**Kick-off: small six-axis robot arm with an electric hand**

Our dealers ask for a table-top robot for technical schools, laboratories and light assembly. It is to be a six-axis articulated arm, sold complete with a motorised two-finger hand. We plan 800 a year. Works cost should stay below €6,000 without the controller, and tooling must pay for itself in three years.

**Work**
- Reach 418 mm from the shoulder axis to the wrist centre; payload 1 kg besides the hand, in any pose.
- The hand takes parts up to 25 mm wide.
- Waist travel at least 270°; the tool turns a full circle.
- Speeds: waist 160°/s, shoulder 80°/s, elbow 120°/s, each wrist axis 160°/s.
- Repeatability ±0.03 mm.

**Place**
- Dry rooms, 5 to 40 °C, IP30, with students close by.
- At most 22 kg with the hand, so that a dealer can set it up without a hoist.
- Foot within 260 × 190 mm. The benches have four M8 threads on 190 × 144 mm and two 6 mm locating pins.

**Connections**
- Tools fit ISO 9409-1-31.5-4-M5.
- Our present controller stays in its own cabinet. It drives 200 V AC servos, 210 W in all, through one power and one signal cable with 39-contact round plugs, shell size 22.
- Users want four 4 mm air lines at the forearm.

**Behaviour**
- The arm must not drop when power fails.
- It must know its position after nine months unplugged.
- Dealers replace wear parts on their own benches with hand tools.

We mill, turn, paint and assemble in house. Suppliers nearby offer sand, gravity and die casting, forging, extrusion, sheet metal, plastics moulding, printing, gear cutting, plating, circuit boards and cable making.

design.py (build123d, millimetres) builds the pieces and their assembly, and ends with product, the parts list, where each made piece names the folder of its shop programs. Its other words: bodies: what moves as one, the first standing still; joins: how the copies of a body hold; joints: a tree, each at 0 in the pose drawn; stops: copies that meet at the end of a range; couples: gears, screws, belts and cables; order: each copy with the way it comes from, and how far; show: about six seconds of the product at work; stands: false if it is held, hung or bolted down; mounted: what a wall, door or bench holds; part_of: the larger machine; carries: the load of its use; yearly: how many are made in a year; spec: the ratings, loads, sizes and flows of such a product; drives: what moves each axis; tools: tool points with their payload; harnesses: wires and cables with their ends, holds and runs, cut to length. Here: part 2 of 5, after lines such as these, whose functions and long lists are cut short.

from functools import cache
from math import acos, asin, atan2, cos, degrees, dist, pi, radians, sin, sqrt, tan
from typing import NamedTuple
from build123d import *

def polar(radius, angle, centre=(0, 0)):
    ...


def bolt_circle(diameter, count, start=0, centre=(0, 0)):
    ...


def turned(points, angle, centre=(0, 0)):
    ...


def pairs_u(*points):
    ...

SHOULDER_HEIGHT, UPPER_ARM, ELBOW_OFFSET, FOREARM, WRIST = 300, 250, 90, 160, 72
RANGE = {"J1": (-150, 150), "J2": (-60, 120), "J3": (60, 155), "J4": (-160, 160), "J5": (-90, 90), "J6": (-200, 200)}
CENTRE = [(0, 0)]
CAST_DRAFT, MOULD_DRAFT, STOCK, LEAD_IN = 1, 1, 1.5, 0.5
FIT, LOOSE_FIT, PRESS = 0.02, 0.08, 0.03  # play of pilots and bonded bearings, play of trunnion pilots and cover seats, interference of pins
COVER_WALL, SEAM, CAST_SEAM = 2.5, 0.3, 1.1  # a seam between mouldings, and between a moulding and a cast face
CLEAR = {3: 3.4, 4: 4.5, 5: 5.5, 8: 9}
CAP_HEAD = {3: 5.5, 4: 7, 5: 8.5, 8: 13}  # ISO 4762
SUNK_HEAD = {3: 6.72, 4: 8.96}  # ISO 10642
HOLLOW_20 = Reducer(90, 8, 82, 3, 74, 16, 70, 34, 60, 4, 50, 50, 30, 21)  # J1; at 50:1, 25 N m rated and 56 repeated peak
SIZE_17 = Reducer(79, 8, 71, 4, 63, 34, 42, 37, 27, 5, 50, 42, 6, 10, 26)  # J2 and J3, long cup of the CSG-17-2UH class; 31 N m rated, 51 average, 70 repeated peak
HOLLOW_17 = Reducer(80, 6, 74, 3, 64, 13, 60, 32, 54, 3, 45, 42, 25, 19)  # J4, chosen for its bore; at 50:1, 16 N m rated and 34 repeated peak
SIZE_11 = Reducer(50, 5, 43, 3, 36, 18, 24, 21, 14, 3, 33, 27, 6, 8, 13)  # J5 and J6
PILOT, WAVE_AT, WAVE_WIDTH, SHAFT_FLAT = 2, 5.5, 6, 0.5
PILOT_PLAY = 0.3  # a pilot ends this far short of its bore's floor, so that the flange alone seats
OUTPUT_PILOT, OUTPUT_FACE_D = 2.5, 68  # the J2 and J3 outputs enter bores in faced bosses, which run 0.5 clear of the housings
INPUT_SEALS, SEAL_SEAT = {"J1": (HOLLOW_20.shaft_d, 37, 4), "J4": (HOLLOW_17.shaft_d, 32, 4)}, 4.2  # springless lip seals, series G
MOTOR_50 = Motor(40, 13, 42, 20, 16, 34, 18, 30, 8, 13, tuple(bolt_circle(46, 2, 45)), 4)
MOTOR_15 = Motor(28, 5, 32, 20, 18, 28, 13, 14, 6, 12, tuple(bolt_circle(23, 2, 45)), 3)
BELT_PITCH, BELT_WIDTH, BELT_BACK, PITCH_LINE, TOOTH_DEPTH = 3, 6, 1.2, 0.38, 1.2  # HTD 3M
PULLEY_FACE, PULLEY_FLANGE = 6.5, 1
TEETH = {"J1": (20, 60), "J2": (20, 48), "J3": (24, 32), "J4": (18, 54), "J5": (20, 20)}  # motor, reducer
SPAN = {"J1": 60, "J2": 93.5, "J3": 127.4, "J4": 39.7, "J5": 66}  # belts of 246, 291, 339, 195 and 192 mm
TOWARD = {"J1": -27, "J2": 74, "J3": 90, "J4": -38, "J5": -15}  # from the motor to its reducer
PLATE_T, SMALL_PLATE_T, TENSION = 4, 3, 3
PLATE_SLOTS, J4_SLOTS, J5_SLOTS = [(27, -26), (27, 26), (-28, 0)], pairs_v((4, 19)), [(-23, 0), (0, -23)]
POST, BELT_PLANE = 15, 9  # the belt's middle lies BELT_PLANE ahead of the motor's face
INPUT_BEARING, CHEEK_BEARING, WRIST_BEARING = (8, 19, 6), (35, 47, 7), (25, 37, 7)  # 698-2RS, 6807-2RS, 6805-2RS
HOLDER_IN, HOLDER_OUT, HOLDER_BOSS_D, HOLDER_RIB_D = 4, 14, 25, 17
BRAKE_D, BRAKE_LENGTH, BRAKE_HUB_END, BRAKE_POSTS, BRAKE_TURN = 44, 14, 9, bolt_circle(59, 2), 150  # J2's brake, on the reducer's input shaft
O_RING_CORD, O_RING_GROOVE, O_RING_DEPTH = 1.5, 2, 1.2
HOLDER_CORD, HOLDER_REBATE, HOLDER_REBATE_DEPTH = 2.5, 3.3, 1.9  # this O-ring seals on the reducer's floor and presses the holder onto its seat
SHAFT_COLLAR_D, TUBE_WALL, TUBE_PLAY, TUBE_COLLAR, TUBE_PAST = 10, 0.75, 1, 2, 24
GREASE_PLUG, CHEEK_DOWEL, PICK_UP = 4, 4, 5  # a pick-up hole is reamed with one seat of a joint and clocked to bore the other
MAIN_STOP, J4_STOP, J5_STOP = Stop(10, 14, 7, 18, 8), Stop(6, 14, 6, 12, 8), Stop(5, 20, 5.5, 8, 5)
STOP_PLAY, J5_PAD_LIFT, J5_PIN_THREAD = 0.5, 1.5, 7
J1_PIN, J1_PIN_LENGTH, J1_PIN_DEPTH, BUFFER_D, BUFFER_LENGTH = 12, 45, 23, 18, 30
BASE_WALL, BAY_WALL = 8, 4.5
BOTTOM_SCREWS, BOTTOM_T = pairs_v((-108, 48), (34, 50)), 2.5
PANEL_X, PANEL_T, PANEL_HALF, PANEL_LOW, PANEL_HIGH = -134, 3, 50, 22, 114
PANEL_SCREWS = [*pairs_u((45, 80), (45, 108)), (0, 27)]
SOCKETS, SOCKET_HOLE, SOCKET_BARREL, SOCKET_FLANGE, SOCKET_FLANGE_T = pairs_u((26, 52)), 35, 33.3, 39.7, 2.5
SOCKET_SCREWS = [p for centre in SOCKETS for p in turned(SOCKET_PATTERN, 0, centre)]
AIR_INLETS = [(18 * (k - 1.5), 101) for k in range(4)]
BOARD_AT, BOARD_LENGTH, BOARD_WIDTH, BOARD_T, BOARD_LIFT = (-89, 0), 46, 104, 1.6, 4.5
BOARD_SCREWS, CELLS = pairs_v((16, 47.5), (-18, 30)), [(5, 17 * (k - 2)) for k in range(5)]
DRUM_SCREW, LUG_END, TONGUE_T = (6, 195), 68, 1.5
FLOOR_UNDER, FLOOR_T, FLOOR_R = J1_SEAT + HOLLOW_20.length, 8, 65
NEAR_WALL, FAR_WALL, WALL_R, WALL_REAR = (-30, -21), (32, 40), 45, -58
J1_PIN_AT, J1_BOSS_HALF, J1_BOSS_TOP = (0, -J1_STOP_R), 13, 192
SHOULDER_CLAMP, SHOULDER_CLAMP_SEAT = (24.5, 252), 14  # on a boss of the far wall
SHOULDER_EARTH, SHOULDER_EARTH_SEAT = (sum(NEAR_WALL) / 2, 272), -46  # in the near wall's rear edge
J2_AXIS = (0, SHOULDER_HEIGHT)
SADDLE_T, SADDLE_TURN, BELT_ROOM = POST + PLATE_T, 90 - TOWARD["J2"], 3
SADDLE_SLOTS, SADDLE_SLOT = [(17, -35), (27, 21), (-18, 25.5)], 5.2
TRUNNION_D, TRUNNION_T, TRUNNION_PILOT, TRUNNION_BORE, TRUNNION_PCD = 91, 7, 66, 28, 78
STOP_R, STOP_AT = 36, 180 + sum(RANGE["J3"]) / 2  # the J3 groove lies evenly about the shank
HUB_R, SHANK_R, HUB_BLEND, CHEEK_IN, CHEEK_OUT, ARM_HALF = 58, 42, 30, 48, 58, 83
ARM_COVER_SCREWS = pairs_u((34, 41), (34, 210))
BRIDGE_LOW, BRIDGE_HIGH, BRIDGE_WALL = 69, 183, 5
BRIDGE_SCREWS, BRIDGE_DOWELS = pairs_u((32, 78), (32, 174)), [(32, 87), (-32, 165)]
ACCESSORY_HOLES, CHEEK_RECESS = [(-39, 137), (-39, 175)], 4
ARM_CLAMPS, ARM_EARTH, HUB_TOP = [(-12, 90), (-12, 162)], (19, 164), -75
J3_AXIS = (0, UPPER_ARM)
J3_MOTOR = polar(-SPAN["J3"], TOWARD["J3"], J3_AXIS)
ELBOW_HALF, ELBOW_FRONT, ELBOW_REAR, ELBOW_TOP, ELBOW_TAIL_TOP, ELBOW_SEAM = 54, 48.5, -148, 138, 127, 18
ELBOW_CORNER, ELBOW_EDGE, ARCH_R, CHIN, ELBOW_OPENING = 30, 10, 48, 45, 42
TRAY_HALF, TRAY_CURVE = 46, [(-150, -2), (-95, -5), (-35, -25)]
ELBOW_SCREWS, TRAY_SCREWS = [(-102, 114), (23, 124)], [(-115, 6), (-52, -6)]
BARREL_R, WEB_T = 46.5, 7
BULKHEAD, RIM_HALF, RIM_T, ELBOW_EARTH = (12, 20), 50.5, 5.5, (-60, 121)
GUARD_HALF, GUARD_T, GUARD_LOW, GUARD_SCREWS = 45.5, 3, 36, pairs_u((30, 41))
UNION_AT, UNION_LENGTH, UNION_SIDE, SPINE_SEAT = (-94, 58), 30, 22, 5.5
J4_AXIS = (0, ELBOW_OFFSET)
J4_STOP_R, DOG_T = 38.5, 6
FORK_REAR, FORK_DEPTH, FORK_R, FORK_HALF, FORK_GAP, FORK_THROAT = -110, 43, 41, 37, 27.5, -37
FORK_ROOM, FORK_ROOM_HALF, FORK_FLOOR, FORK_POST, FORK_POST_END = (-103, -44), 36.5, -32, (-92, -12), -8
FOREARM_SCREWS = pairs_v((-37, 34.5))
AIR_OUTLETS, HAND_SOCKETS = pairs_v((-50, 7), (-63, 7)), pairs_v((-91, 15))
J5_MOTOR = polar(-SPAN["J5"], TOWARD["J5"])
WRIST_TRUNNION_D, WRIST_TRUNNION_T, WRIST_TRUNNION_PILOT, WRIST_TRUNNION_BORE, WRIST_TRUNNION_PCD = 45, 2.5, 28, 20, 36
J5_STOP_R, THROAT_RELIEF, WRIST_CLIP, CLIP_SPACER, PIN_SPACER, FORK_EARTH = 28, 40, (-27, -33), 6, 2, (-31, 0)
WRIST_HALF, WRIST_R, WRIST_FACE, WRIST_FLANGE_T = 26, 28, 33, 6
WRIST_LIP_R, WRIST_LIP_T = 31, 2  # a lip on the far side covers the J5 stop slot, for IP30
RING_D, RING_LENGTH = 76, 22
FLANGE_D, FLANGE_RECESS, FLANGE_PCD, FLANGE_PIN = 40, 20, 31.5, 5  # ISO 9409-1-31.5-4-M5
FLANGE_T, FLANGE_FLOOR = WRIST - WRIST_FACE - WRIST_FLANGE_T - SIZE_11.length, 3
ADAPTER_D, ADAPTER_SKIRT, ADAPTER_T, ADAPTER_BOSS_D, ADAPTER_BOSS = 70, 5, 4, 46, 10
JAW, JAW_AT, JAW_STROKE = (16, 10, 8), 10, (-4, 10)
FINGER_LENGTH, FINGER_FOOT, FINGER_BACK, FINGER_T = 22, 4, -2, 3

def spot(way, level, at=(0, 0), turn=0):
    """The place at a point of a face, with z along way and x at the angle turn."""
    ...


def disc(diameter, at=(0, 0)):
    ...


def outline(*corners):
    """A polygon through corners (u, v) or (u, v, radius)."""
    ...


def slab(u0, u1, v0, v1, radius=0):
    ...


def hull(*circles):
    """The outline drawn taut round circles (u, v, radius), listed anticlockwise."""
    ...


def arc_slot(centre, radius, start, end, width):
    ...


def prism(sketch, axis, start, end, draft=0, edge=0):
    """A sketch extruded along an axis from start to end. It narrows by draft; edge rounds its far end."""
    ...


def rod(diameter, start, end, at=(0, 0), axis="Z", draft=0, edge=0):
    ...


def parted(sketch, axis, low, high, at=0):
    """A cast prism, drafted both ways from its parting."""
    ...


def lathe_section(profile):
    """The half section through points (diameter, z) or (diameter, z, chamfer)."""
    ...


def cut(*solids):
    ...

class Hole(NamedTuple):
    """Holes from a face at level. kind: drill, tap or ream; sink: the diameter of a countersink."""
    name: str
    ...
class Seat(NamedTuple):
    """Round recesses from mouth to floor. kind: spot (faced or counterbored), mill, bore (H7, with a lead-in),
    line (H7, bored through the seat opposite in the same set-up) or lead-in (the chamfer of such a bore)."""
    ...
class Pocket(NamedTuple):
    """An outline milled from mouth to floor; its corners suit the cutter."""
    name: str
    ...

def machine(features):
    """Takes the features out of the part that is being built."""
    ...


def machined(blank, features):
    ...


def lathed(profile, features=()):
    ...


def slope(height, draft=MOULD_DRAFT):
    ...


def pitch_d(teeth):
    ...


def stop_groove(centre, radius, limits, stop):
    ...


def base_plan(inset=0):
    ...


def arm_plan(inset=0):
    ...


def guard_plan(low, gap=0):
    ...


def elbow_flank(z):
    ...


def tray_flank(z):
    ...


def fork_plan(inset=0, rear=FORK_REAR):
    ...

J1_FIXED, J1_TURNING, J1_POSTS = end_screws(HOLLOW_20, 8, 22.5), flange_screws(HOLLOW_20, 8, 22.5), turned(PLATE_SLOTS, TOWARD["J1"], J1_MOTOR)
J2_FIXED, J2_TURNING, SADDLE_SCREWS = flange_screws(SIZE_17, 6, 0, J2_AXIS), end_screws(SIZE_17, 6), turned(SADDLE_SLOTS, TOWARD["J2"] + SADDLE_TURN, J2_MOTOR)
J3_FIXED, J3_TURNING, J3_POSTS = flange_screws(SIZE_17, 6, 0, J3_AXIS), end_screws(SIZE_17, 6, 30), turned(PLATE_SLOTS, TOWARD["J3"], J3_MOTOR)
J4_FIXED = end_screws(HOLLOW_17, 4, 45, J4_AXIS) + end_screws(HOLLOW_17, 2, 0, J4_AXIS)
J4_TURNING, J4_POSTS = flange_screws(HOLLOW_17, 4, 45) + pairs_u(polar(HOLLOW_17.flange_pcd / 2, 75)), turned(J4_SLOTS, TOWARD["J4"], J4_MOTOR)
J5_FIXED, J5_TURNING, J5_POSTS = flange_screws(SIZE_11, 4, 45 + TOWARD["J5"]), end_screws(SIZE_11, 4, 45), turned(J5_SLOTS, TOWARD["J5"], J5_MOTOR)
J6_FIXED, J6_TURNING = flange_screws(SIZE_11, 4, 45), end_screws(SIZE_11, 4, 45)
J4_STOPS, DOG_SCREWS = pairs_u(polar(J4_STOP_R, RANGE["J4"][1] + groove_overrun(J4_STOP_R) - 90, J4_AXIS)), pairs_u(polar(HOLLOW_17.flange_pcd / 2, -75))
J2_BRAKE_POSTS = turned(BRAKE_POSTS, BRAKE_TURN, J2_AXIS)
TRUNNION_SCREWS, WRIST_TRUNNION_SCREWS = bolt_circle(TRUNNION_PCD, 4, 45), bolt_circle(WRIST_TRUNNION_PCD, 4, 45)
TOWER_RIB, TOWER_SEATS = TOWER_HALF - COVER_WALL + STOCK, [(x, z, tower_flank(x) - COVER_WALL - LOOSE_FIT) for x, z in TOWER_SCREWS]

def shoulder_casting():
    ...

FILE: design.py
SHOULDER_FEATURES = [
    Pocket("J1 face", "-Z", FLOOR_UNDER - 3, FLOOR_UNDER, disc(2 * FLOOR_R + 16), 63),
    Seat("J1 pilot", "bore", "-Z", FLOOR_UNDER, FLOOR_UNDER + PILOT + PILOT_PLAY, CENTRE, HOLLOW_20.pilot_d + FIT),
    Seat("Tube collar", "mill", "-Z", FLOOR_UNDER + PILOT + PILOT_PLAY, FLOOR_UNDER + PILOT + TUBE_COLLAR, CENTRE, HOLLOW_20.bore + 7.1),
    Seat("Cable way", "mill", "-Z", FLOOR_UNDER + PILOT + TUBE_COLLAR, FLOOR_UNDER + FLOOR_T + 2, CENTRE, HOLLOW_20.bore + 3),
    Hole("J1 screws", "tap", "-Z", FLOOR_UNDER, J1_TURNING, 3, 10),
    Hole("J1 stop pin", "ream", "-Z", FLOOR_UNDER, [J1_PIN_AT], J1_PIN - PRESS, J1_PIN_DEPTH, J1_PIN + 2 * LEAD_IN),
    Pocket("J2 face", "-Y", NEAR_WALL[0] - 3, NEAR_WALL[0], slab(WALL_REAR - 12, 58, DRUM_SCREW[1] + 8, SHOULDER_HEIGHT + 52, 10), 18),
    Seat("Holder flange", "mill", "-Y", NEAR_WALL[0], NEAR_WALL[0] + PILOT, [J2_AXIS], SIZE_17.pilot_d + 1),
    Seat("Holder pilot", "lead-in", "-Y", NEAR_WALL[0] + PILOT, NEAR_WALL[1], [J2_AXIS], HOLDER_BOSS_D + FIT),
    Seat("Near lug", "spot", "-Y", -LUG_END - STOCK, -LUG_END, [DRUM_SCREW], 20),
    Hole("J2 reducer screws", "tap", "-Y", NEAR_WALL[0], J2_FIXED, 4, 13),
    Hole("Brake posts", "tap", "-Y", NEAR_WALL[0], J2_BRAKE_POSTS, 3, 12.5),
    Hole("Saddle screws", "tap", "-Y", NEAR_WALL[0] - 2.5, SADDLE_SCREWS, 4, 15.5),
    Hole("Near cover screw", "tap", "-Y", -LUG_END, [DRUM_SCREW], 3, 8),
    Pocket("Trunnion face", "+Y", TOWER_RIB, FAR_WALL[1], disc(TRUNNION_D + 6, J2_AXIS), 18),
    *[feature for x, z, seat in TOWER_SEATS for feature in (
        Pocket("Cover seat", "+Y", TOWER_RIB, seat, slab(min(x, 0) - 10, max(x, 0) + 10, z - 6, z + 6, 5.2), 10), Hole("Tower screw", "tap", "+Y", seat, [(x, z)], 3, 7))],
    Seat("Trunnion pilot", "bore", "+Y", FAR_WALL[1], FAR_WALL[0] - 1, [J2_AXIS], TRUNNION_PILOT),
    Seat("Holder pilot", "line", "+Y", NEAR_WALL[1] + 3, NEAR_WALL[0] + 1, [J2_AXIS], HOLDER_BOSS_D + FIT),
    Seat("Far lug", "spot", "+Y", LUG_END + STOCK, LUG_END, [DRUM_SCREW], 20),
    Hole("Trunnion screws", "tap", "+Y", FAR_WALL[1], turned(TRUNNION_SCREWS, 0, J2_AXIS), 4, 10),
    Hole("Way to a tension screw", "drill", "+Y", FAR_WALL[1] + 2.5, SADDLE_SCREWS[:1], 10, 12),
    Hole("Far cover screw", "tap", "+Y", LUG_END, [DRUM_SCREW], 3, 8),
    Pocket("Belt side of the wall", "-X", WALL_REAR - 1, 30, slab(NEAR_WALL[1], NEAR_WALL[1] + 19, FLOOR_UNDER + FLOOR_T + 2, SHOULDER_HEIGHT + 56, 9.2), 18),
    Pocket("Clamp seat", "-X", -2, SHOULDER_CLAMP_SEAT, Pos(SHOULDER_CLAMP) * slab(-13, 6, -16, 16, 9.2), 18),
    Seat("Earth seat", "spot", "-X", SHOULDER_EARTH_SEAT - 6, SHOULDER_EARTH_SEAT, [SHOULDER_EARTH], 14),
    Hole("Clamp screw", "tap", "-X", SHOULDER_CLAMP_SEAT, [SHOULDER_CLAMP], 4, 7),
    Hole("Earth screw", "tap", "-X", SHOULDER_EARTH_SEAT, [SHOULDER_EARTH], 4, 9),
]


def make_shoulder():
    return machined(shoulder_casting(), SHOULDER_FEATURES)


J2_OUTPUT, J3_OUTPUT = NEAR_WALL[0] - SIZE_17.length, SIZE_17.length - CHEEK_IN
HUB_CUP = [(0, CHEEK_OUT), (95, CHEEK_OUT), (74, 72), (52, STOCK - HUB_TOP), (0, STOCK - HUB_TOP)]
J2_BOSS, J3_BOSS = J2_OUTPUT + OUTPUT_PILOT, J3_OUTPUT - OUTPUT_PILOT
HUB_ROOM = [(0, CHEEK_IN - 1), (85, CHEEK_IN - 1), (82, 57), (72, -J2_BOSS - STOCK), (0, -J2_BOSS - STOCK)]


def arm_frame_casting():
    inset = BRIDGE_WALL + slope(2 * CHEEK_IN, CAST_DRAFT)
    x, low, high = SHANK_R - inset, BRIDGE_LOW + inset, BRIDGE_HIGH - inset
    flank = [(25, low, 6), (25, low + 17, 3), (x, low + 17, 6), (x, high - 17, 6), (25, high - 17, 3), (25, high, 6)]
    with BuildPart() as frame:
        add(parted(arm_plan(), "Y", -CHEEK_OUT - STOCK, -CHEEK_IN, -CHEEK_OUT))
        add(spot("-Y", 0) * lathed(HUB_CUP))
        cut(spot("-Y", 0) * lathed(HUB_ROOM))
        add(rod(SIZE_17.flange_d + 2, -CHEEK_IN, STOCK - CHEEK_IN, J3_AXIS, "Y", 10))
        add(prism(slab(0.3 - SHANK_R, SHANK_R - 0.3, BRIDGE_LOW, BRIDGE_HIGH, 5), "Y", -CHEEK_IN, CHEEK_IN + STOCK, CAST_DRAFT))
        cut(prism(outline(*flank, *[(-u, v, r) for u, v, r in flank[::-1]]), "Y", CHEEK_IN + 2, -CHEEK_IN - 2, CAST_DRAFT, 3))
        cut(prism(slab(-22, 22, J3_MOTOR[1] - 23, J3_MOTOR[1] + 30, 4), "Y", -CHEEK_OUT - 2, -CHEEK_IN, -2))
    return frame.part


ARM_FRAME_FEATURES = [
    Pocket("Cover face", "-Y", -CHEEK_OUT - STOCK, -CHEEK_OUT, arm_plan(-10) - disc(96), 18),
    Seat("Hub top", "mill", "-Y", HUB_TOP - STOCK, HUB_TOP, CENTRE, 64),
    Seat("J2 screw heads", "spot", "-Y", HUB_TOP, HUB_TOP + 3, J2_TURNING, 9.5),
    Hole("J2 screws", "drill", "-Y", HUB_TOP + 3, J2_TURNING, CLEAR[5], 8),
    Hole("J3 reducer screws", "drill", "-Y", -CHEEK_OUT, J3_FIXED, CLEAR[4], 13),
    Hole("Motor plate screws", "tap", "-Y", -CHEEK_OUT, J3_POSTS, 4, 11),
    Hole("Cover screws", "tap", "-Y", -CHEEK_OUT, ARM_COVER_SCREWS, 3, 7),
    Pocket("Bridge face", "+Y", CHEEK_IN + STOCK, CHEEK_IN, slab(-56, 56, BRIDGE_LOW - 14, BRIDGE_HIGH + 14, 32), 63),
    Seat("J3 face", "mill", "+Y", STOCK - CHEEK_IN, -CHEEK_IN, [J3_AXIS], SIZE_17.flange_d + 4),
    Seat("J2 boss", "mill", "+Y", J2_BOSS + 2 * STOCK, J2_BOSS, CENTRE, OUTPUT_FACE_D),
    Seat("J2 pilot", "bore", "+Y", J2_BOSS, J2_OUTPUT, CENTRE, SIZE_17.end_d + FIT),
    Seat("Holder pilot", "bore", "+Y", -CHEEK_IN, -CHEEK_IN - PILOT, [J3_AXIS], SIZE_17.pilot_d),
    Seat("Holder boss", "mill", "+Y", -CHEEK_IN - PILOT, -CHEEK_OUT - 1, [J3_AXIS], HOLDER_BOSS_D + 1),
    Hole("Cheek screws", "tap", "+Y", CHEEK_IN, BRIDGE_SCREWS, 5, 12),
    Hole("Cheek dowels", "ream", "+Y", CHEEK_IN, BRIDGE_DOWELS, CHEEK_DOWEL - PRESS, 7),
    Hole("Accessory holes", "tap", "-X", 0.5 - SHANK_R, ACCESSORY_HOLES, 3, 5),
]


def make_arm_frame():
    return machined(arm_frame_casting(), ARM_FRAME_FEATURES)


def arm_cheek_casting():
    (_, low), (_, high) = ARM_CLAMPS
    with BuildSketch() as recess:
        add(slab(5 - SHANK_R, SHANK_R - 5, BRIDGE_HIGH + 3, UPPER_ARM))
        add(disc(TRUNNION_D + 7, J3_AXIS), mode=Mode.SUBTRACT)
        fillet(recess.vertices(), 2.5)
    with BuildPart() as cheek:
        add(prism(arm_plan(), "Y", CHEEK_OUT + STOCK, CHEEK_IN - STOCK, CAST_DRAFT))
        cut(prism(slab(-28, 28, low + 6, high - 6, 4), "Y", CHEEK_OUT + 2, CHEEK_IN - 2, -2))
        cut(prism(recess.sketch, "Y", CHEEK_IN - 2, CHEEK_IN + CHEEK_RECESS, 3))
    return cheek.part


GROOVE_FLOOR = FAR_WALL[1] + TRUNNION_T + MAIN_STOP.pad_length + STOP_PLAY
ARM_CHEEK_FEATURES = [
    Pocket("Cover face", "+Y", CHEEK_OUT + STOCK, CHEEK_OUT, arm_plan(-4), 63),
    Hole("Cheek screws", "drill", "+Y", CHEEK_OUT, BRIDGE_SCREWS, CLEAR[5], 11),
    Hole("Cover screws", "tap", "+Y", CHEEK_OUT, ARM_COVER_SCREWS, 3, 7),
    Hole("Clamp and earth screws", "tap", "+Y", CHEEK_OUT, [*ARM_CLAMPS, ARM_EARTH], 4, 13.5),
    Pocket("Inner face", "-Y", CHEEK_IN - STOCK, CHEEK_IN, arm_plan(-4), 63),
    Seat("Bearing seats", "bore", "-Y", CHEEK_IN, CHEEK_IN + CHEEK_BEARING[2], [(0, 0), J3_AXIS], CHEEK_BEARING[1] + FIT),
    Seat("Cable ways", "mill", "-Y", CHEEK_IN + CHEEK_BEARING[2], CHEEK_OUT + 0.5, [(0, 0), J3_AXIS], CHEEK_BEARING[1] - 3),
    Pocket("J2 stop groove", "-Y", CHEEK_IN, GROOVE_FLOOR, stop_groove((0, 0), STOP_R, [STOP_AT + limit for limit in RANGE["J2"]], MAIN_STOP), 14),
    Pocket("J3 stop groove", "-Y", CHEEK_IN, GROOVE_FLOOR, stop_groove(J3_AXIS, STOP_R, [STOP_AT + 90 - limit for limit in RANGE["J3"]], MAIN_STOP), 14),
    Hole("Dowels", "ream", "-Y", CHEEK_IN, BRIDGE_DOWELS, CHEEK_DOWEL + FIT, 6),
]


def make_arm_cheek():
    return machined(arm_cheek_casting(), ARM_CHEEK_FEATURES)


BROW, J4_SEAT = ELBOW_SCREWS[1][0] + 5, FOREARM + FORK_REAR - HOLLOW_17.length
GUARD_SEAT, DOG_FACE = ELBOW_FRONT - GUARD_T, FOREARM + FORK_REAR - HOLLOW_17.flange - DOG_T
J4_LUG_END, J4_LUG_ROOT = DOG_FACE - 1.5, DOG_FACE - J4_STOP.pad_length - 1
ELBOW_BOSSES = [(at, flank(at[1]) - COVER_WALL - LOOSE_FIT) for points, flank in ((ELBOW_SCREWS, elbow_flank), (TRAY_SCREWS, tray_flank)) for at in points]


def elbow_casting():
    far, rear, front, chin = FAR_WALL[1] + STOCK, BULKHEAD[0] - STOCK - 1, BULKHEAD[1] + 2, GUARD_SEAT + STOCK + 1
    wall = outline((rear, 30), (34, 26), (34, GUARD_LOW, 3), (chin, GUARD_LOW, 1), (chin, CHIN, 1), (front, CHIN, 4), (front, 118, 2), (BROW, 118, 2), (BROW, 133, 1), (rear, 133, 3))
    with BuildSketch() as room:
        Circle(BARREL_R - 6)
        with Locations(TRUNNION_SCREWS):
            Circle(8, mode=Mode.SUBTRACT)
        fillet(room.vertices().filter_by(lambda v: min(abs(v.X), abs(v.Y)) > 1 and abs(dist((v.X, v.Y), (0, 0)) - BARREL_R + 6) < 0.01), 5)
    with BuildPart() as elbow:
        add(parted(disc(2 * BARREL_R), "Y", -TRAY_HALF, far))
        add(parted(wall, "Y", -TRAY_HALF - 0.5, TRAY_HALF))
        add(parted(hull((*ELBOW_SCREWS[0], 6), (BULKHEAD[0] + 3, 123.8, 9), (-30, 125, 7)), "Y", -7, 7))
        add(parted(slab(front, J4_LUG_END, ELBOW_OFFSET + J4_STOP_R - 8, ELBOW_OFFSET + J4_STOP_R + 5, 1), "Y", -8, 8))  # the J4 stop
        # a rim along the arch and the chin closes the gap to the cover
        add(parted(arc_slot((0, 0), ARCH_R - 1, 60, 148, RIM_T + 2), "Y", -RIM_HALF, RIM_HALF))
        add(parted(slab(front + 1, chin - 1, CHIN + 0.5 - RIM_T, CHIN + 0.5, 1), "Y", -RIM_HALF, RIM_HALF))
        add(parted(hull((*UNION_AT, 6), (UNION_AT[0], 8, 6)), "Y", -7, 7))
        add(parted(hull((*TRAY_SCREWS[0], 5.2), (-BARREL_R - 1, 3, 7)), "Y", -6, 6))
        add(parted(hull((*TRAY_SCREWS[1], 4), (3 - BARREL_R, TRAY_SCREWS[1][1], 4)), "Y", -38, 38))
        add([parted(disc(9.5, at), "Y", -end - STOCK, end + STOCK) for at, end in ELBOW_BOSSES])
        cut(spot("-Y", 0) * lathed([(0, STOCK - J3_BOSS), (72, STOCK - J3_BOSS), (81.5, 33), (82.5, CHEEK_IN), (0, CHEEK_IN)]))
        cut(prism(room.sketch, "Y", CHEEK_IN, J3_OUTPUT + WEB_T + STOCK, CAST_DRAFT, 3))
        cut(prism(outline(*turned([(30, -11), (BARREL_R + 2, -11), (BARREL_R + 2, 11), (30, 11)], 167)), "Y", 7, CHEEK_IN, -CAST_DRAFT))
    return elbow.part


PULLEY_ROOM = slab(BULKHEAD[0] - 35, BULKHEAD[0], 52, 120, 9.2)
ELBOW_FEATURES = [
    Pocket("Trunnion face", "+Y", RIM_HALF, FAR_WALL[1], disc(2 * BARREL_R - 0.5), 18),
    Seat("Trunnion pilot", "bore", "+Y", FAR_WALL[1], FAR_WALL[1] - 4, CENTRE, TRUNNION_PILOT),
    Seat("Web", "mill", "+Y", J3_OUTPUT + WEB_T + STOCK, J3_OUTPUT + WEB_T, CENTRE, 42),
    Pocket("Belt side of the bulkhead", "+Y", TRAY_HALF + 1, -1, PULLEY_ROOM, 18),
    Pocket("Union seat", "+Y", SPINE_SEAT + STOCK, SPINE_SEAT, Pos(UNION_AT) * slab(-16, 16, -12, 12, 9.2), 18),
    Seat("Earth seat", "mill", "+Y", SPINE_SEAT + STOCK, SPINE_SEAT, [ELBOW_EARTH], 24),
    Hole("Union screw", "tap", "+Y", SPINE_SEAT, [UNION_AT], 3, 14),
    Hole("Earth screw", "tap", "+Y", SPINE_SEAT, [ELBOW_EARTH], 4, 14.5),
    Hole("Pick-up hole", "ream", "+Y", J3_OUTPUT + WEB_T, CENTRE, PICK_UP, WEB_T + 2),
    Hole("Trunnion screws", "tap", "+Y", FAR_WALL[1], TRUNNION_SCREWS, 4, 9),
    Pocket("Belt side of the bulkhead", "-Y", -TRAY_HALF - 1, -1, PULLEY_ROOM, 18),
    Pocket("Motor side of the bulkhead", "-Y", -TRAY_HALF - 1, -8, slab(BULKHEAD[0] - 19, BULKHEAD[0], 100, 144, 9.2), 18),
    Seat("J3 boss", "mill", "-Y", J3_BOSS - 2 * STOCK, J3_BOSS, CENTRE, OUTPUT_FACE_D),
    Seat("J3 pilot", "bore", "-Y", J3_BOSS, J3_OUTPUT, CENTRE, SIZE_17.end_d + FIT),
    Hole("J3 screws", "drill", "-Y", J3_OUTPUT, J3_TURNING, CLEAR[5], 9),
    *[feature for way, side in (("+Y", 1), ("-Y", -1)) for at, end in ELBOW_BOSSES for feature in (
        Seat("Cover boss", "spot", way, side * (end + 3.5), side * end, [at], 10), Hole("Cover screw", "tap", way, side * end, [at], 3, 7))],
    Pocket("Guard seat", "+X", GUARD_SEAT + STOCK + 1, GUARD_SEAT, slab(-62, 62, GUARD_LOW - 5, CHIN + 5, 9.2), 18),
    Seat("Way of the stop dog", "mill", "+X", GUARD_SEAT, J4_LUG_END + 0.2, [J4_AXIS], 2 * J4_STOP_R + J4_STOP.pad + 3),
    Pocket("Way of the stop pad", "+X", GUARD_SEAT, J4_LUG_ROOT, arc_slot(J4_AXIS, J4_STOP_R, 245, 295, J4_STOP.pad + 2.6), 10),
    Seat("J4 stop faces", "mill", "+X", J4_LUG_END, J4_LUG_ROOT, J4_STOPS, J4_STOP.pad + 2 * STOP_PLAY),
    Seat("J4 reducer room", "mill", "+X", J4_LUG_END + 0.2, BULKHEAD[1] + 2, [J4_AXIS], HOLLOW_17.body_d + 1),
    Seat("J4 reducer seat", "bore", "+X", BULKHEAD[1] + 2, J4_SEAT, [J4_AXIS], HOLLOW_17.end_d + FIT),
    Seat("J4 seal seat", "bore", "+X", J4_SEAT, J4_SEAT - SEAL_SEAT, [J4_AXIS], INPUT_SEALS["J4"][1]),
    Seat("J4 shaft", "mill", "+X", J4_SEAT - SEAL_SEAT, BULKHEAD[0] - 1, [J4_AXIS], HOLLOW_17.shaft_d + 3),
    Hole("J4 reducer screws", "drill", "+X", J4_SEAT, J4_FIXED, CLEAR[3], 7),
    *[Hole("Motor post", "tap", "+X", face, [at], 3, face - BULKHEAD[0] + 1.5) for at, face in zip(J4_POSTS, (BULKHEAD[1] + 2, BROW))],
    Hole("Guard screws", "tap", "+X", GUARD_SEAT, GUARD_SCREWS, 3, 6.5),
]


def make_elbow_block():
    return machined(elbow_casting(), ELBOW_FEATURES)


def fork_casting():
    reach = FORK_DEPTH + 10
    window = hull(*[(*polar(s * TENSION / 2, TOWARD["J5"], J5_MOTOR), 17.2) for s in (-1, 1)])
    with BuildPart() as fork:
        add(parted(fork_plan(-slope(FORK_HALF, CAST_DRAFT), FORK_REAR - STOCK), "Y", -FORK_HALF - STOCK, FORK_HALF + STOCK))
        cut(prism(slab(*FORK_ROOM, -FORK_ROOM_HALF - 1, FORK_ROOM_HALF + 1, 6), "Y", FORK_HALF + 2, FORK_FLOOR, CAST_DRAFT, 3))
        cut(prism(window, "Y", -FORK_HALF - 2, FORK_FLOOR + 3, -CAST_DRAFT))
        cut(prism(outline((FORK_THROAT, -FORK_GAP, 3), (reach, -FORK_GAP), (reach, FORK_GAP), (FORK_THROAT, FORK_GAP, 3)), "Z", -reach, reach))
        add(prism(hull((*FORK_POST, 5.5), (FORK_ROOM[0], FORK_POST[1], 5.5)), "Y", FORK_FLOOR - 1, FORK_POST_END + STOCK, CAST_DRAFT))
    return fork.part


OUTLET_SEAT, HAND_SOCKET_SEAT = 2 - FORK_DEPTH, FORK_DEPTH - 1.5
FORK_FEATURES = [
    Pocket("Near face", "-Y", -FORK_HALF - STOCK, -FORK_HALF, slab(FORK_REAR - 16, FORK_R + 6, -56, 56, 32), 63),
    Seat("J5 reducer seat", "bore", "-Y", -FORK_HALF, 1 - FORK_GAP, CENTRE, SIZE_11.body_d + FIT),
    Seat("Trunnion pilot", "line", "-Y", FORK_GAP - 1, FORK_HALF + 2, CENTRE, WRIST_TRUNNION_PILOT),
    Hole("J5 reducer screws", "tap", "-Y", -FORK_HALF, J5_FIXED, 3, 6.5),
    Hole("Motor plate and cover screws", "tap", "-Y", -FORK_HALF, J5_POSTS + FOREARM_SCREWS, 3, 8),
    Pocket("Far face", "+Y", FORK_HALF + STOCK, FORK_HALF, slab(FORK_REAR - 16, FORK_R + 6, -56, 56, 32), 63),
    Seat("Trunnion pilot", "lead-in", "+Y", FORK_HALF, FORK_GAP, CENTRE, WRIST_TRUNNION_PILOT),
    Pocket("J5 stop slot", "+Y", FORK_HALF, FORK_GAP - 1, stop_groove((0, 0), J5_STOP_R, RANGE["J5"], J5_STOP), 6),
    Hole("Earth screw", "tap", "+Y", FORK_HALF, [FORK_EARTH], 4, 11),
    Seat("Clamp seat", "spot", "+Y", FORK_POST_END + STOCK, FORK_POST_END, [FORK_POST], 16),
    Hole("Clamp screw", "tap", "+Y", FORK_POST_END, [FORK_POST], 4, 8),
    Hole("Trunnion screws", "tap", "+Y", FORK_HALF, WRIST_TRUNNION_SCREWS, 3, 6.5),
    Hole("Cover screws", "tap", "+Y", FORK_HALF, FOREARM_SCREWS, 3, 8),
    Hole("Clip screw", "tap", "+Y", FORK_HALF, [WRIST_CLIP], 3, 11),
    Pocket("J4 face", "-X", FORK_REAR - 2.5, FORK_REAR, slab(-52, 52, -58, 58, 32), 63),
    Seat("J4 pilot", "bore", "-X", FORK_REAR, FORK_REAR + PILOT + PILOT_PLAY, CENTRE, HOLLOW_17.pilot_d + FIT),
    Seat("Tube collar", "mill", "-X", FORK_REAR + PILOT + PILOT_PLAY, FORK_REAR + PILOT + TUBE_COLLAR, CENTRE, HOLLOW_17.bore + 7.1),
    Seat("Cable way", "mill", "-X", FORK_REAR + PILOT + TUBE_COLLAR, FORK_ROOM[0] + 2, CENTRE, HOLLOW_17.bore + 3),
    Hole("J4 screws", "tap", "-X", FORK_REAR, J4_TURNING + DOG_SCREWS, 3, 12.5),
    *[Pocket("Throat relief for the wrist ring", way, side * (FORK_DEPTH + 1), side * THROAT_RELIEF, slab(FORK_THROAT - 5, FORK_THROAT + 8, -22, 22, 5.5), 10) for way, side in (("-Z", -1), ("+Z", 1))],
    Pocket("Coupling seat", "-Z", -FORK_DEPTH - 1, OUTLET_SEAT, slab(AIR_OUTLETS[-1][0] - 7, AIR_OUTLETS[0][0] + 7, -14, 14, 6), 10),
    Hole("Air couplings", "tap", "-Z", OUTLET_SEAT, AIR_OUTLETS, 8, 6.5),
    Seat("Socket seats", "spot", "+Z", FORK_DEPTH + 1, HAND_SOCKET_SEAT, HAND_SOCKETS, 16),
    Hole("Hand sockets", "tap", "+Z", HAND_SOCKET_SEAT, HAND_SOCKETS, 8, 7.5),
]


def make_forearm_fork():
    return machined(fork_casting(), FORK_FEATURES)


# ---- Milled pieces
J5_OUTPUT = SIZE_11.length - SIZE_11.flange - FORK_HALF
MOTOR_ROOM_D, WRIST_PILOT = 35, 36
LEAD_GROOVE_HALF, LEAD_GROOVE_TOP, LEAD_GROOVE_END = 6.5, 20, 14  # the J6 motor's boot and leads slide in along it


def wrist_plan(radius=WRIST_R):
    return hull((0, 0, radius), (WRIST_FACE - 1, 1 - WRIST_HALF, 1), (WRIST_FACE - 1, WRIST_HALF - 1, 1))


WRIST_FEATURES = [
    Seat("Reducer room", "mill", "-Y", -WRIST_HALF, J5_OUTPUT - 2.5, CENTRE, SIZE_11.body_d + 2),
    Seat("J5 pilot", "bore", "-Y", J5_OUTPUT - 2.5, J5_OUTPUT, CENTRE, SIZE_11.end_d + FIT),
    Hole("J5 screws", "drill", "-Y", J5_OUTPUT, J5_TURNING, CLEAR[3], 5),
    Seat("Bearing seat", "bore", "+Y", WRIST_HALF, WRIST_HALF - WRIST_BEARING[2], CENTRE, WRIST_BEARING[1] + FIT),
    Seat("Cable way", "mill", "+Y", WRIST_HALF - WRIST_BEARING[2], 4, CENTRE, 33.5),
    Seat("J5 screw heads", "mill", "+Y", 4, -MOTOR_ROOM_D / 2 - 0.1, CENTRE, 22),
    Hole("J5 stop pin", "ream", "+Y", WRIST_HALF, [(J5_STOP_R, 0)], J5_STOP.pin - PRESS, J5_STOP.depth),
    Seat("Flange pilot", "bore", "+X", WRIST_FACE, WRIST_FACE - PILOT - 0.5, CENTRE, WRIST_PILOT),
    Seat("Motor room", "mill", "+X", WRIST_FACE - PILOT - 0.5, WRIST_FACE - MOTOR_15.stator - MOTOR_15.encoder - 1.5, CENTRE, MOTOR_ROOM_D),
    Pocket("Lead groove", "+X", WRIST_FACE, LEAD_GROOVE_END, slab(6, LEAD_GROOVE_TOP, -LEAD_GROOVE_HALF, LEAD_GROOVE_HALF, 5.2), 10),
    Hole("Ring screws", "tap", "+X", WRIST_FACE, J6_FIXED, 3, 7.5),
]


def make_wrist_housing():
    with BuildPart() as housing:
        add(prism(wrist_plan(), "Y", -WRIST_HALF, WRIST_HALF - WRIST_LIP_T))
        add(prism(wrist_plan(WRIST_LIP_R), "Y", WRIST_HALF - WRIST_LIP_T, WRIST_HALF))
        machine(WRIST_FEATURES)
    return housing.part


def saddle_plan():
    return outline((-26.5, -15, 4), (12, -42, 4), (26, -42, 4), (26, 0, 10), (36, 10, 4), (36, 28, 4), (-26.5, 33, 4))


def belt_way():
    """The saddle's channel round the J2 motor's pulley and both runs of its belt."""
    small, large = (pitch_d(teeth) / 2 - PITCH_LINE + BELT_BACK + BELT_ROOM for teeth in TEETH["J2"])
    return hull((0, 0, small), (*polar(SPAN["J2"] / 2, -SADDLE_TURN), (small + large) / 2))

SADDLE_FEATURES = [
    Pocket("Belt way", "+Z", SADDLE_T, PLATE_T, belt_way(), 18),
    *[Pocket("Tension slot", way, mouth, SADDLE_T / 2 + past, hull(*[(x + side * TENSION / 2, y, SADDLE_SLOT / 2) for side in (-1, 1)]), 5)
      for way, mouth, past in (("+Z", SADDLE_T, -0.5), ("-Z", 0, 0.5)) for x, y in SADDLE_SLOTS],
    Seat("Motor pilot", "bore", "-Z", 0, PLATE_T + 1, CENTRE, MOTOR_50.pilot_d + FIT),
    Hole("Motor screws", "tap", "-Z", 0, MOTOR_50.screws, 4, 10),
]


def make_j2_motor_saddle():
    return machined(prism(saddle_plan(), "Z", 0, SADDLE_T), SADDLE_FEATURES)


FINGER_SCREWS = pairs_u((4, 1.5))
FINGER_FEATURES = [
    Pocket("Step", "+Z", FINGER_LENGTH, FINGER_FOOT, slab(-JAW[0], JAW[0], FINGER_BACK, 14, 5.5), 10),
    Hole("Screws", "drill", "+Z", FINGER_FOOT, FINGER_SCREWS, CLEAR[3], FINGER_FOOT + 0.5),
]


def finger_plan():
    return slab(-JAW[0] / 2, JAW[0] / 2, FINGER_BACK - FINGER_T, JAW[1] / 2 + 1, 1)


def make_finger():
    return machined(prism(finger_plan(), "Z", 0, FINGER_LENGTH), FINGER_FEATURES)


# ---- Turned pieces: profiles of (diameter, z, chamfer)
# The reducers locate J2, J3 and J5 along their axes, so the far bearings slide on their trunnions.
JOURNAL, TRUNNION_STOP = CHEEK_IN - FAR_WALL[1], polar(STOP_R, -STOP_AT)
TRUNNION = [(TRUNNION_BORE, -3, 3), (TRUNNION_PILOT - LOOSE_FIT, -3, LEAD_IN), (TRUNNION_PILOT - LOOSE_FIT, 0), (TRUNNION_D, 0, LEAD_IN), (TRUNNION_D, TRUNNION_T, LEAD_IN),
            (CHEEK_BEARING[0] - FIT, TRUNNION_T), (CHEEK_BEARING[0] - FIT, JOURNAL + CHEEK_BEARING[2], LEAD_IN), (TRUNNION_BORE, JOURNAL + CHEEK_BEARING[2], 2)]
TRUNNION_FEATURES = [Hole("Screws", "drill", "+Z", TRUNNION_T, TRUNNION_SCREWS, CLEAR[4], TRUNNION_T + 0.5, SUNK_HEAD[4]),
                     Hole("Stop pin", "ream", "+Z", TRUNNION_T, [TRUNNION_STOP], MAIN_STOP.pin - PRESS, TRUNNION_T + 3)]


def make_trunnion():
    return lathed(TRUNNION, TRUNNION_FEATURES)


WRIST_JOURNAL = WRIST_HALF - FORK_HALF
WRIST_TRUNNION = [(WRIST_TRUNNION_BORE, WRIST_JOURNAL - WRIST_BEARING[2], 1), (WRIST_BEARING[0] - FIT, WRIST_JOURNAL - WRIST_BEARING[2], LEAD_IN), (WRIST_BEARING[0] - FIT, WRIST_JOURNAL + 0.5),
                  (WRIST_TRUNNION_PILOT - FIT, WRIST_JOURNAL + 0.5, 0.3), (WRIST_TRUNNION_PILOT - FIT, 0), (WRIST_TRUNNION_D, 0, 0.3),
                  (WRIST_TRUNNION_D, WRIST_TRUNNION_T, 0.3), (WRIST_TRUNNION_BORE + 7, WRIST_TRUNNION_T), (WRIST_TRUNNION_BORE + 4, 0.5), (WRIST_TRUNNION_BORE, WRIST_JOURNAL)]
WRIST_TRUNNION_FEATURES = [Hole("Screws", "drill", "+Z", WRIST_TRUNNION_T, WRIST_TRUNNION_SCREWS, CLEAR[3], WRIST_TRUNNION_T + 0.5, SUNK_HEAD[3])]


def make_wrist_trunnion():
    return lathed(WRIST_TRUNNION, WRIST_TRUNNION_FEATURES)


SPIGOT = HOLDER_IN - PILOT_PLAY


def sealed_spigot(d, z):
    """A spigot from z that enters a reducer, with a groove for its O-ring."""
    low, high, root = z + (SPIGOT - O_RING_GROOVE) / 2, z + (SPIGOT + O_RING_GROOVE) / 2, d - 2 * O_RING_DEPTH
    return [(d - FIT, low), (root, low), (root, high), (d - FIT, high), (d - FIT, z + SPIGOT, 0.3)]


HOLDER_BORE, HOLDER_NOSE_D, HOLDER_STEP = INPUT_BEARING[1] + FIT, SIZE_17.pilot_d - 2 * HOLDER_REBATE, HOLDER_IN - HOLDER_REBATE_DEPTH
HOLDER_FLOOR = INPUT_BEARING[2] + 0.1 - HOLDER_OUT  # the spacer places the second bearing, clear of the rib
HOLDER = [(HOLDER_BORE, -HOLDER_OUT, 0.3), (HOLDER_BOSS_D, -HOLDER_OUT, LEAD_IN), (HOLDER_BOSS_D, -PILOT), (SIZE_17.pilot_d - FIT, -PILOT, 0.3),
          (SIZE_17.pilot_d - FIT, HOLDER_STEP, 0.3), (HOLDER_NOSE_D, HOLDER_STEP), (HOLDER_NOSE_D, HOLDER_IN, 0.3), (HOLDER_BORE, HOLDER_IN, 0.3), (HOLDER_BORE, HOLDER_IN - INPUT_BEARING[2]),
          (HOLDER_RIB_D, HOLDER_IN - INPUT_BEARING[2]), (HOLDER_RIB_D, HOLDER_FLOOR), (HOLDER_BORE, HOLDER_FLOOR)]


def make_bearing_holder():
    return lathed(HOLDER)


BELT_AT = {"J2": NEAR_WALL[1] - NEAR_WALL[0] + SADDLE_T - BELT_PLANE, "J3": CHEEK_OUT - CHEEK_IN + BELT_PLANE}  # behind the reducer's flange
BRAKE_AT = NEAR_WALL[1] - NEAR_WALL[0] + POST + SMALL_PLATE_T
END_PLAY = 0.3  # a shaft ends this far inside its hub, so that the end screw clamps the hub


def shaft_ends(joint):
    last_hub = BRAKE_AT + BRAKE_HUB_END if joint == "J2" else BELT_AT[joint] + PULLEY_FACE / 2 + PULLEY_FLANGE
    return END_PLAY - last_hub, WAVE_AT + WAVE_WIDTH - END_PLAY


def shaft_profile(joint):
    (low, high), d = shaft_ends(joint), INPUT_BEARING[0]
    return [(0, low), (d, low, 0.3), (d, HOLDER_IN), (SHAFT_COLLAR_D, HOLDER_IN), (SHAFT_COLLAR_D, WAVE_AT), (SIZE_17.shaft_d, WAVE_AT), (SIZE_17.shaft_d, high, 0.3), (0, high)]


def shaft_features(joint):
    (low, high), big, small = shaft_ends(joint), INPUT_BEARING[0] / 2, SIZE_17.shaft_d / 2
    return [Hole("Pulley screw", "tap", "-Z", low, CENTRE, 4, 8), Hole("Wave generator screw", "tap", "+Z", high, CENTRE, 3, 6),
            Pocket("Pulley flat", "+X", big, big - SHAFT_FLAT, slab(-8, 8, low - 4, -HOLDER_OUT, 3.2), 6),
            Pocket("Wave generator flat", "+X", small, small - SHAFT_FLAT, slab(-8, 8, WAVE_AT, high + 4, 3.2), 6)]


def make_j2_input_shaft():
    return lathed(shaft_profile("J2"), shaft_features("J2"))


def make_j3_input_shaft():
    return lathed(shaft_profile("J3"), shaft_features("J3"))


def tube_profile(reducer):
    outer, end = reducer.bore - TUBE_PLAY, reducer.length + TUBE_PAST
    inner, low, collar = outer - 2 * TUBE_WALL, -PILOT - TUBE_COLLAR, reducer.bore + 7
    return [(inner, low, 1), (collar, low, 0.3), (collar, -PILOT), (outer, -PILOT), (outer, end, 0.3), (inner, end, 0.3)]


def make_j1_cable_tube():
    return lathed(tube_profile(HOLLOW_20))


def make_j4_cable_tube():
    return lathed(tube_profile(HOLLOW_17))


SEAL, J6_SHAFT = (6, 14, 4), WRIST_FLANGE_T + WAVE_AT + WAVE_WIDTH - END_PLAY
MOTOR_FLANGE = [(SEAL[1], 0, 0.3), (WRIST_PILOT - 2.4, 0), (WRIST_PILOT - 2.4, -PILOT), (WRIST_PILOT - FIT, -PILOT, 0.3), (WRIST_PILOT - FIT, 0), (2 * WRIST_HALF, 0, 0.3),
                (2 * WRIST_HALF, WRIST_FLANGE_T, 0.3), (SIZE_11.pilot_d - FIT, WRIST_FLANGE_T), *sealed_spigot(SIZE_11.pilot_d, WRIST_FLANGE_T), (SEAL[1], WRIST_FLANGE_T + SPIGOT, LEAD_IN)]
MOTOR_FLANGE_FEATURES = [Hole("Motor screws", "drill", "+Z", WRIST_FLANGE_T + SPIGOT, MOTOR_15.screws, CLEAR[3], 10.2, SUNK_HEAD[3]),
                         Hole("Ring screws", "drill", "+Z", WRIST_FLANGE_T, J6_FIXED, CLEAR[3], WRIST_FLANGE_T + 0.2)]


def make_wrist_motor_flange():
    return lathed(MOTOR_FLANGE, MOTOR_FLANGE_FEATURES)


RING_GRIP = 8
RING = [(SIZE_11.body_d + 0.1, 0, LEAD_IN), (RING_D, 0, 1), (RING_D, RING_LENGTH, 1), (FLANGE_D + 1, RING_LENGTH, LEAD_IN),
        (FLANGE_D + 1, SIZE_11.body - SIZE_11.flange), (SIZE_11.body_d + 0.1, SIZE_11.body - SIZE_11.flange)]
RING_FEATURES = [Seat("Screw heads", "spot", "+Z", RING_LENGTH, RING_GRIP, J6_FIXED, 6), Hole("Screws", "drill", "+Z", RING_GRIP, J6_FIXED, CLEAR[3], RING_GRIP + 0.2)]


def make_wrist_ring():
    return lathed(RING, RING_FEATURES)


FLANGE_THREADS, FLANGE_DOWEL = bolt_circle(FLANGE_PCD, 4, 45), [(FLANGE_PCD / 2, 0)]
TOOL_FLANGE = [(0, 0), (SIZE_11.end_d + FIT, 0), (SIZE_11.end_d + FIT, -PILOT, 0.3), (FLANGE_D - FIT, -PILOT, LEAD_IN), (FLANGE_D - FIT, FLANGE_T, LEAD_IN),
               (FLANGE_RECESS, FLANGE_T, LEAD_IN), (FLANGE_RECESS, FLANGE_FLOOR), (0, FLANGE_FLOOR)]
TOOL_FLANGE_FEATURES = [Hole("Tool screws", "tap", "+Z", FLANGE_T, FLANGE_THREADS, 5, 8.5), Hole("Tool dowel", "ream", "+Z", FLANGE_T, FLANGE_DOWEL, FLANGE_PIN, 7),
                        Hole("J6 screws", "drill", "+Z", FLANGE_FLOOR, J6_TURNING, CLEAR[3], FLANGE_FLOOR + 0.2)]


def make_tool_flange():
    return lathed(TOOL_FLANGE, TOOL_FLANGE_FEATURES)


ADAPTER_TOP, ADAPTER_GRIP, ADAPTER_SIDE_SCREW = ADAPTER_T + ADAPTER_BOSS, 5, (0, ADAPTER_T + ADAPTER_BOSS / 2)
ADAPTER = [(16, 0), (FLANGE_D + FIT, 0), (FLANGE_D + FIT, -ADAPTER_SKIRT, LEAD_IN), (ADAPTER_D, -ADAPTER_SKIRT, LEAD_IN), (ADAPTER_D, ADAPTER_T, LEAD_IN),
           (ADAPTER_BOSS_D - FIT, ADAPTER_T), (ADAPTER_BOSS_D - FIT, ADAPTER_TOP, LEAD_IN), (16, ADAPTER_TOP, LEAD_IN)]
ADAPTER_FEATURES = [Seat("Screw heads", "spot", "+Z", ADAPTER_TOP, ADAPTER_GRIP, FLANGE_THREADS, 9.5), Hole("Screws", "drill", "+Z", ADAPTER_GRIP, FLANGE_THREADS, CLEAR[5], ADAPTER_GRIP + 0.2),
                    Hole("Dowel", "ream", "+Z", ADAPTER_TOP, FLANGE_DOWEL, FLANGE_PIN + FIT, ADAPTER_TOP + 0.5),
                    *[Hole("Hand screw", "tap", way, side * ADAPTER_BOSS_D / 2, [ADAPTER_SIDE_SCREW], 4, 9.5) for way, side in (("-Y", -1), ("+Y", 1))]]


def make_hand_adapter():
    return lathed(ADAPTER, ADAPTER_FEATURES)


# ---- Laser-cut pieces and the board
def plate(blank, thickness, features=()):
    with BuildPart() as piece:
        extrude(blank, thickness, dir=(0, 0, 1))
        machine(features)
    return piece.part


def slotted_blank(rim, motor, slots):
    with BuildSketch() as blank:
        add(rim)
        Circle(motor.pilot_d / 2 + 0.15, mode=Mode.SUBTRACT)
        with Locations(slots):
            SlotCenterToCenter(TENSION, CLEAR[motor.m], mode=Mode.SUBTRACT)
    return blank.sketch


def motor_plate_blank():
    rim = outline((-37, -7, 3), (-19, -23, 3), (19, -33, 3), (36, -33, 4), (36, -19, 3), (23, -12, 4), (23, 12, 4), (36, 19, 3), (36, 33, 4), (19, 33, 3), (-19, 23, 3), (-37, 7, 3))
    return slotted_blank(rim, MOTOR_50, PLATE_SLOTS)


def j4_plate_blank():
    return slotted_blank(outline((-14, -9, 4), (-2, -24, 3), (10.5, -24, 3), (15, -10, 4), (15, 10, 4), (10.5, 24, 3), (-2, 24, 3), (-14, 9, 4)), MOTOR_15, J4_SLOTS)


def j5_plate_blank():
    return slotted_blank(outline((-30, -6, 3), (-7, -28, 3), (7, -28, 3), (15, -13, 4), (15, 15, 4), (-13, 15, 4), (-30, 6, 3)), MOTOR_15, J5_SLOTS)


MOTOR_PLATE_HOLES = [Hole("Motor screws", "tap", "+Z", PLATE_T, MOTOR_50.screws, 4, PLATE_T + 2)]
SMALL_PLATE_HOLES = [Hole("Motor screws", "drill", "+Z", SMALL_PLATE_T, MOTOR_15.screws, CLEAR[3], SMALL_PLATE_T + 1, SUNK_HEAD[3])]
PANEL_HOLES = [Hole("Socket screws", "tap", "+Z", PANEL_T, SOCKET_SCREWS, 3, PANEL_T + 1.5), Hole("Air couplings", "tap", "+Z", PANEL_T, AIR_INLETS, 8, PANEL_T + 2)]


def make_motor_plate():
    return plate(motor_plate_blank(), PLATE_T, MOTOR_PLATE_HOLES)


def make_j4_motor_plate():
    return plate(j4_plate_blank(), SMALL_PLATE_T, SMALL_PLATE_HOLES)


def make_j5_motor_plate():
    return plate(j5_plate_blank(), SMALL_PLATE_T, SMALL_PLATE_HOLES)


def pierced(rim, *holes):
    with BuildSketch() as blank:
        add(rim)
        for points, diameter in holes:
            with Locations(points):
                Circle(diameter / 2, mode=Mode.SUBTRACT)
    return blank.sketch


def brake_plate_blank():
    right, left = [(*at, 5) for at in BRAKE_POSTS]
    return pierced(hull(right, (0, 2, 16), left, (0, -2, 16)), (CENTRE, MOTOR_15.pilot_d + 0.3), (BRAKE_POSTS, CLEAR[3]))


def make_brake_plate():
    return plate(brake_plate_blank(), SMALL_PLATE_T, SMALL_PLATE_HOLES)


def guard_blank():
    """Fills the elbow cover's notch under the J4 reducer, so that the turning forearm passes no opening."""
    return pierced(guard_plan(GUARD_LOW), ([J4_AXIS], 2 * ELBOW_OPENING))


def dog_blank():
    inner, outer = HOLLOW_17.body_d / 2 + 0.2, J4_STOP_R + J4_STOP.pad / 2
    return arc_slot((0, 0), (inner + outer) / 2, 254, 286, outer - inner)


GUARD_HOLES = [Hole("Screws", "drill", "+Z", GUARD_T, GUARD_SCREWS, CLEAR[3], GUARD_T + 1, SUNK_HEAD[3])]
DOG_HOLES = [Hole("Screws", "drill", "+Z", DOG_T, DOG_SCREWS, CLEAR[3], DOG_T + 1, SUNK_HEAD[3]), Hole("Stop pin", "ream", "+Z", DOG_T, [(0, -J4_STOP_R)], J4_STOP.pin - PRESS, DOG_T + 1)]


def make_j4_guard():
    return plate(guard_blank(), GUARD_T, GUARD_HOLES)


def make_j4_stop_dog():
    return plate(dog_blank(), DOG_T, DOG_HOLES)


def connector_plate_blank():
    return pierced(slab(-PANEL_HALF, PANEL_HALF, PANEL_LOW, PANEL_HIGH, 5), (SOCKETS, SOCKET_HOLE), (PANEL_SCREWS, CLEAR[4]))


def make_connector_plate():
    return plate(connector_plate_blank(), PANEL_T, PANEL_HOLES)


def bottom_plate_blank():
    return pierced(base_plan(BASE_WALL + 1.5), (BOTTOM_SCREWS, CLEAR[3]))


def make_bottom_plate():
    return plate(bottom_plate_blank(), BOTTOM_T)


BOARD_HOLE = 3.2


def make_battery_board():
    return plate(pierced(slab(-BOARD_LENGTH / 2, BOARD_LENGTH / 2, -BOARD_WIDTH / 2, BOARD_WIDTH / 2), (BOARD_SCREWS, BOARD_HOLE)), BOARD_T)


def ring(bore, outside, low, high):
    return lathed([(bore, low), (outside, low), (outside, high), (bore, high)])


def hexagon(across):
    return outline(*bolt_circle(across / cos(radians(30)), 6, 30))


def d_section(diameter):
    """A shaft's section with its flat toward +x."""
    with BuildSketch() as section:
        Circle(diameter / 2)
        split(bisect_by=Plane.YZ.offset(diameter / 2 - SHAFT_FLAT), keep=Keep.BOTTOM)
    return section.sketch


@cache
def screw(standard, m, length):
    head, key = {"ISO4762": ([(m, 0), (CAP_HEAD[m], 0), (CAP_HEAD[m], m, m / 10), (0, m)], {3: 2.5, 4: 3, 5: 4, 8: 6}),
                 "ISO7380": ([(m, 0), (1.9 * m, 0), (1.9 * m, 0.1 * m), (1.6 * m, 0.3 * m), (0.8 * m, 0.55 * m), (0, 0.55 * m)], {3: 2, 4: 2.5}),
                 "ISO10642": ([(m, -0.62 * m), (2.24 * m, 0), (0, 0)], {3: 2, 4: 2.5}),
                 "ISO4026": ([(m, 0), (0, 0)], {3: 1.5})}[standard]
    with BuildPart() as part:
        revolve(lathe_section([(0, -length), (m, -length, m / 10), *head]), Axis.Z)
        cut(prism(hexagon(key[m]), "Z", head[-1][1] - 0.4 * m, head[-1][1]))
    return part.part


def m3_nut():
    with BuildPart() as part:
        add(prism(hexagon(5.5), "Z", 0, 2.4))
        cut(rod(3, 0, 2.4))
    return part.part


@cache
def dowel(d, length):
    return lathed([(0, 0), (d, 0, d / 10), (d, length, d / 10), (0, length)])


def stop_pin(stop):
    return dowel(stop.pin, stop.length)


def tapped_pin(stop):
    with BuildPart() as part:
        add(stop_pin(stop))
        cut(rod(3, stop.length, stop.length - J5_PIN_THREAD))
    return part.part


def stop_pad(stop):
    return ring(stop.pin + 2 * FIT, stop.pad, 0, stop.pad_length)


POST_THREAD = 6


@cache
def post(m, length):
    with BuildPart() as part:
        add([prism(hexagon(CAP_HEAD[m]), "Z", 0, length), rod(m, 0, -POST_THREAD)])
        cut(rod(m, length - 8, length))
    return part.part


def bearing_ring(size, outer):
    bore, outside, width = size
    split_d = bore + 0.32 * (outside - bore)
    return ring(split_d + 0.04, outside, 0, width) if outer else ring(bore, split_d, 0, width)


def grease_plug(size):
    return rod(size.bore, size.length - LEAD_IN, size.length - LEAD_IN - GREASE_PLUG, edge=LEAD_IN)
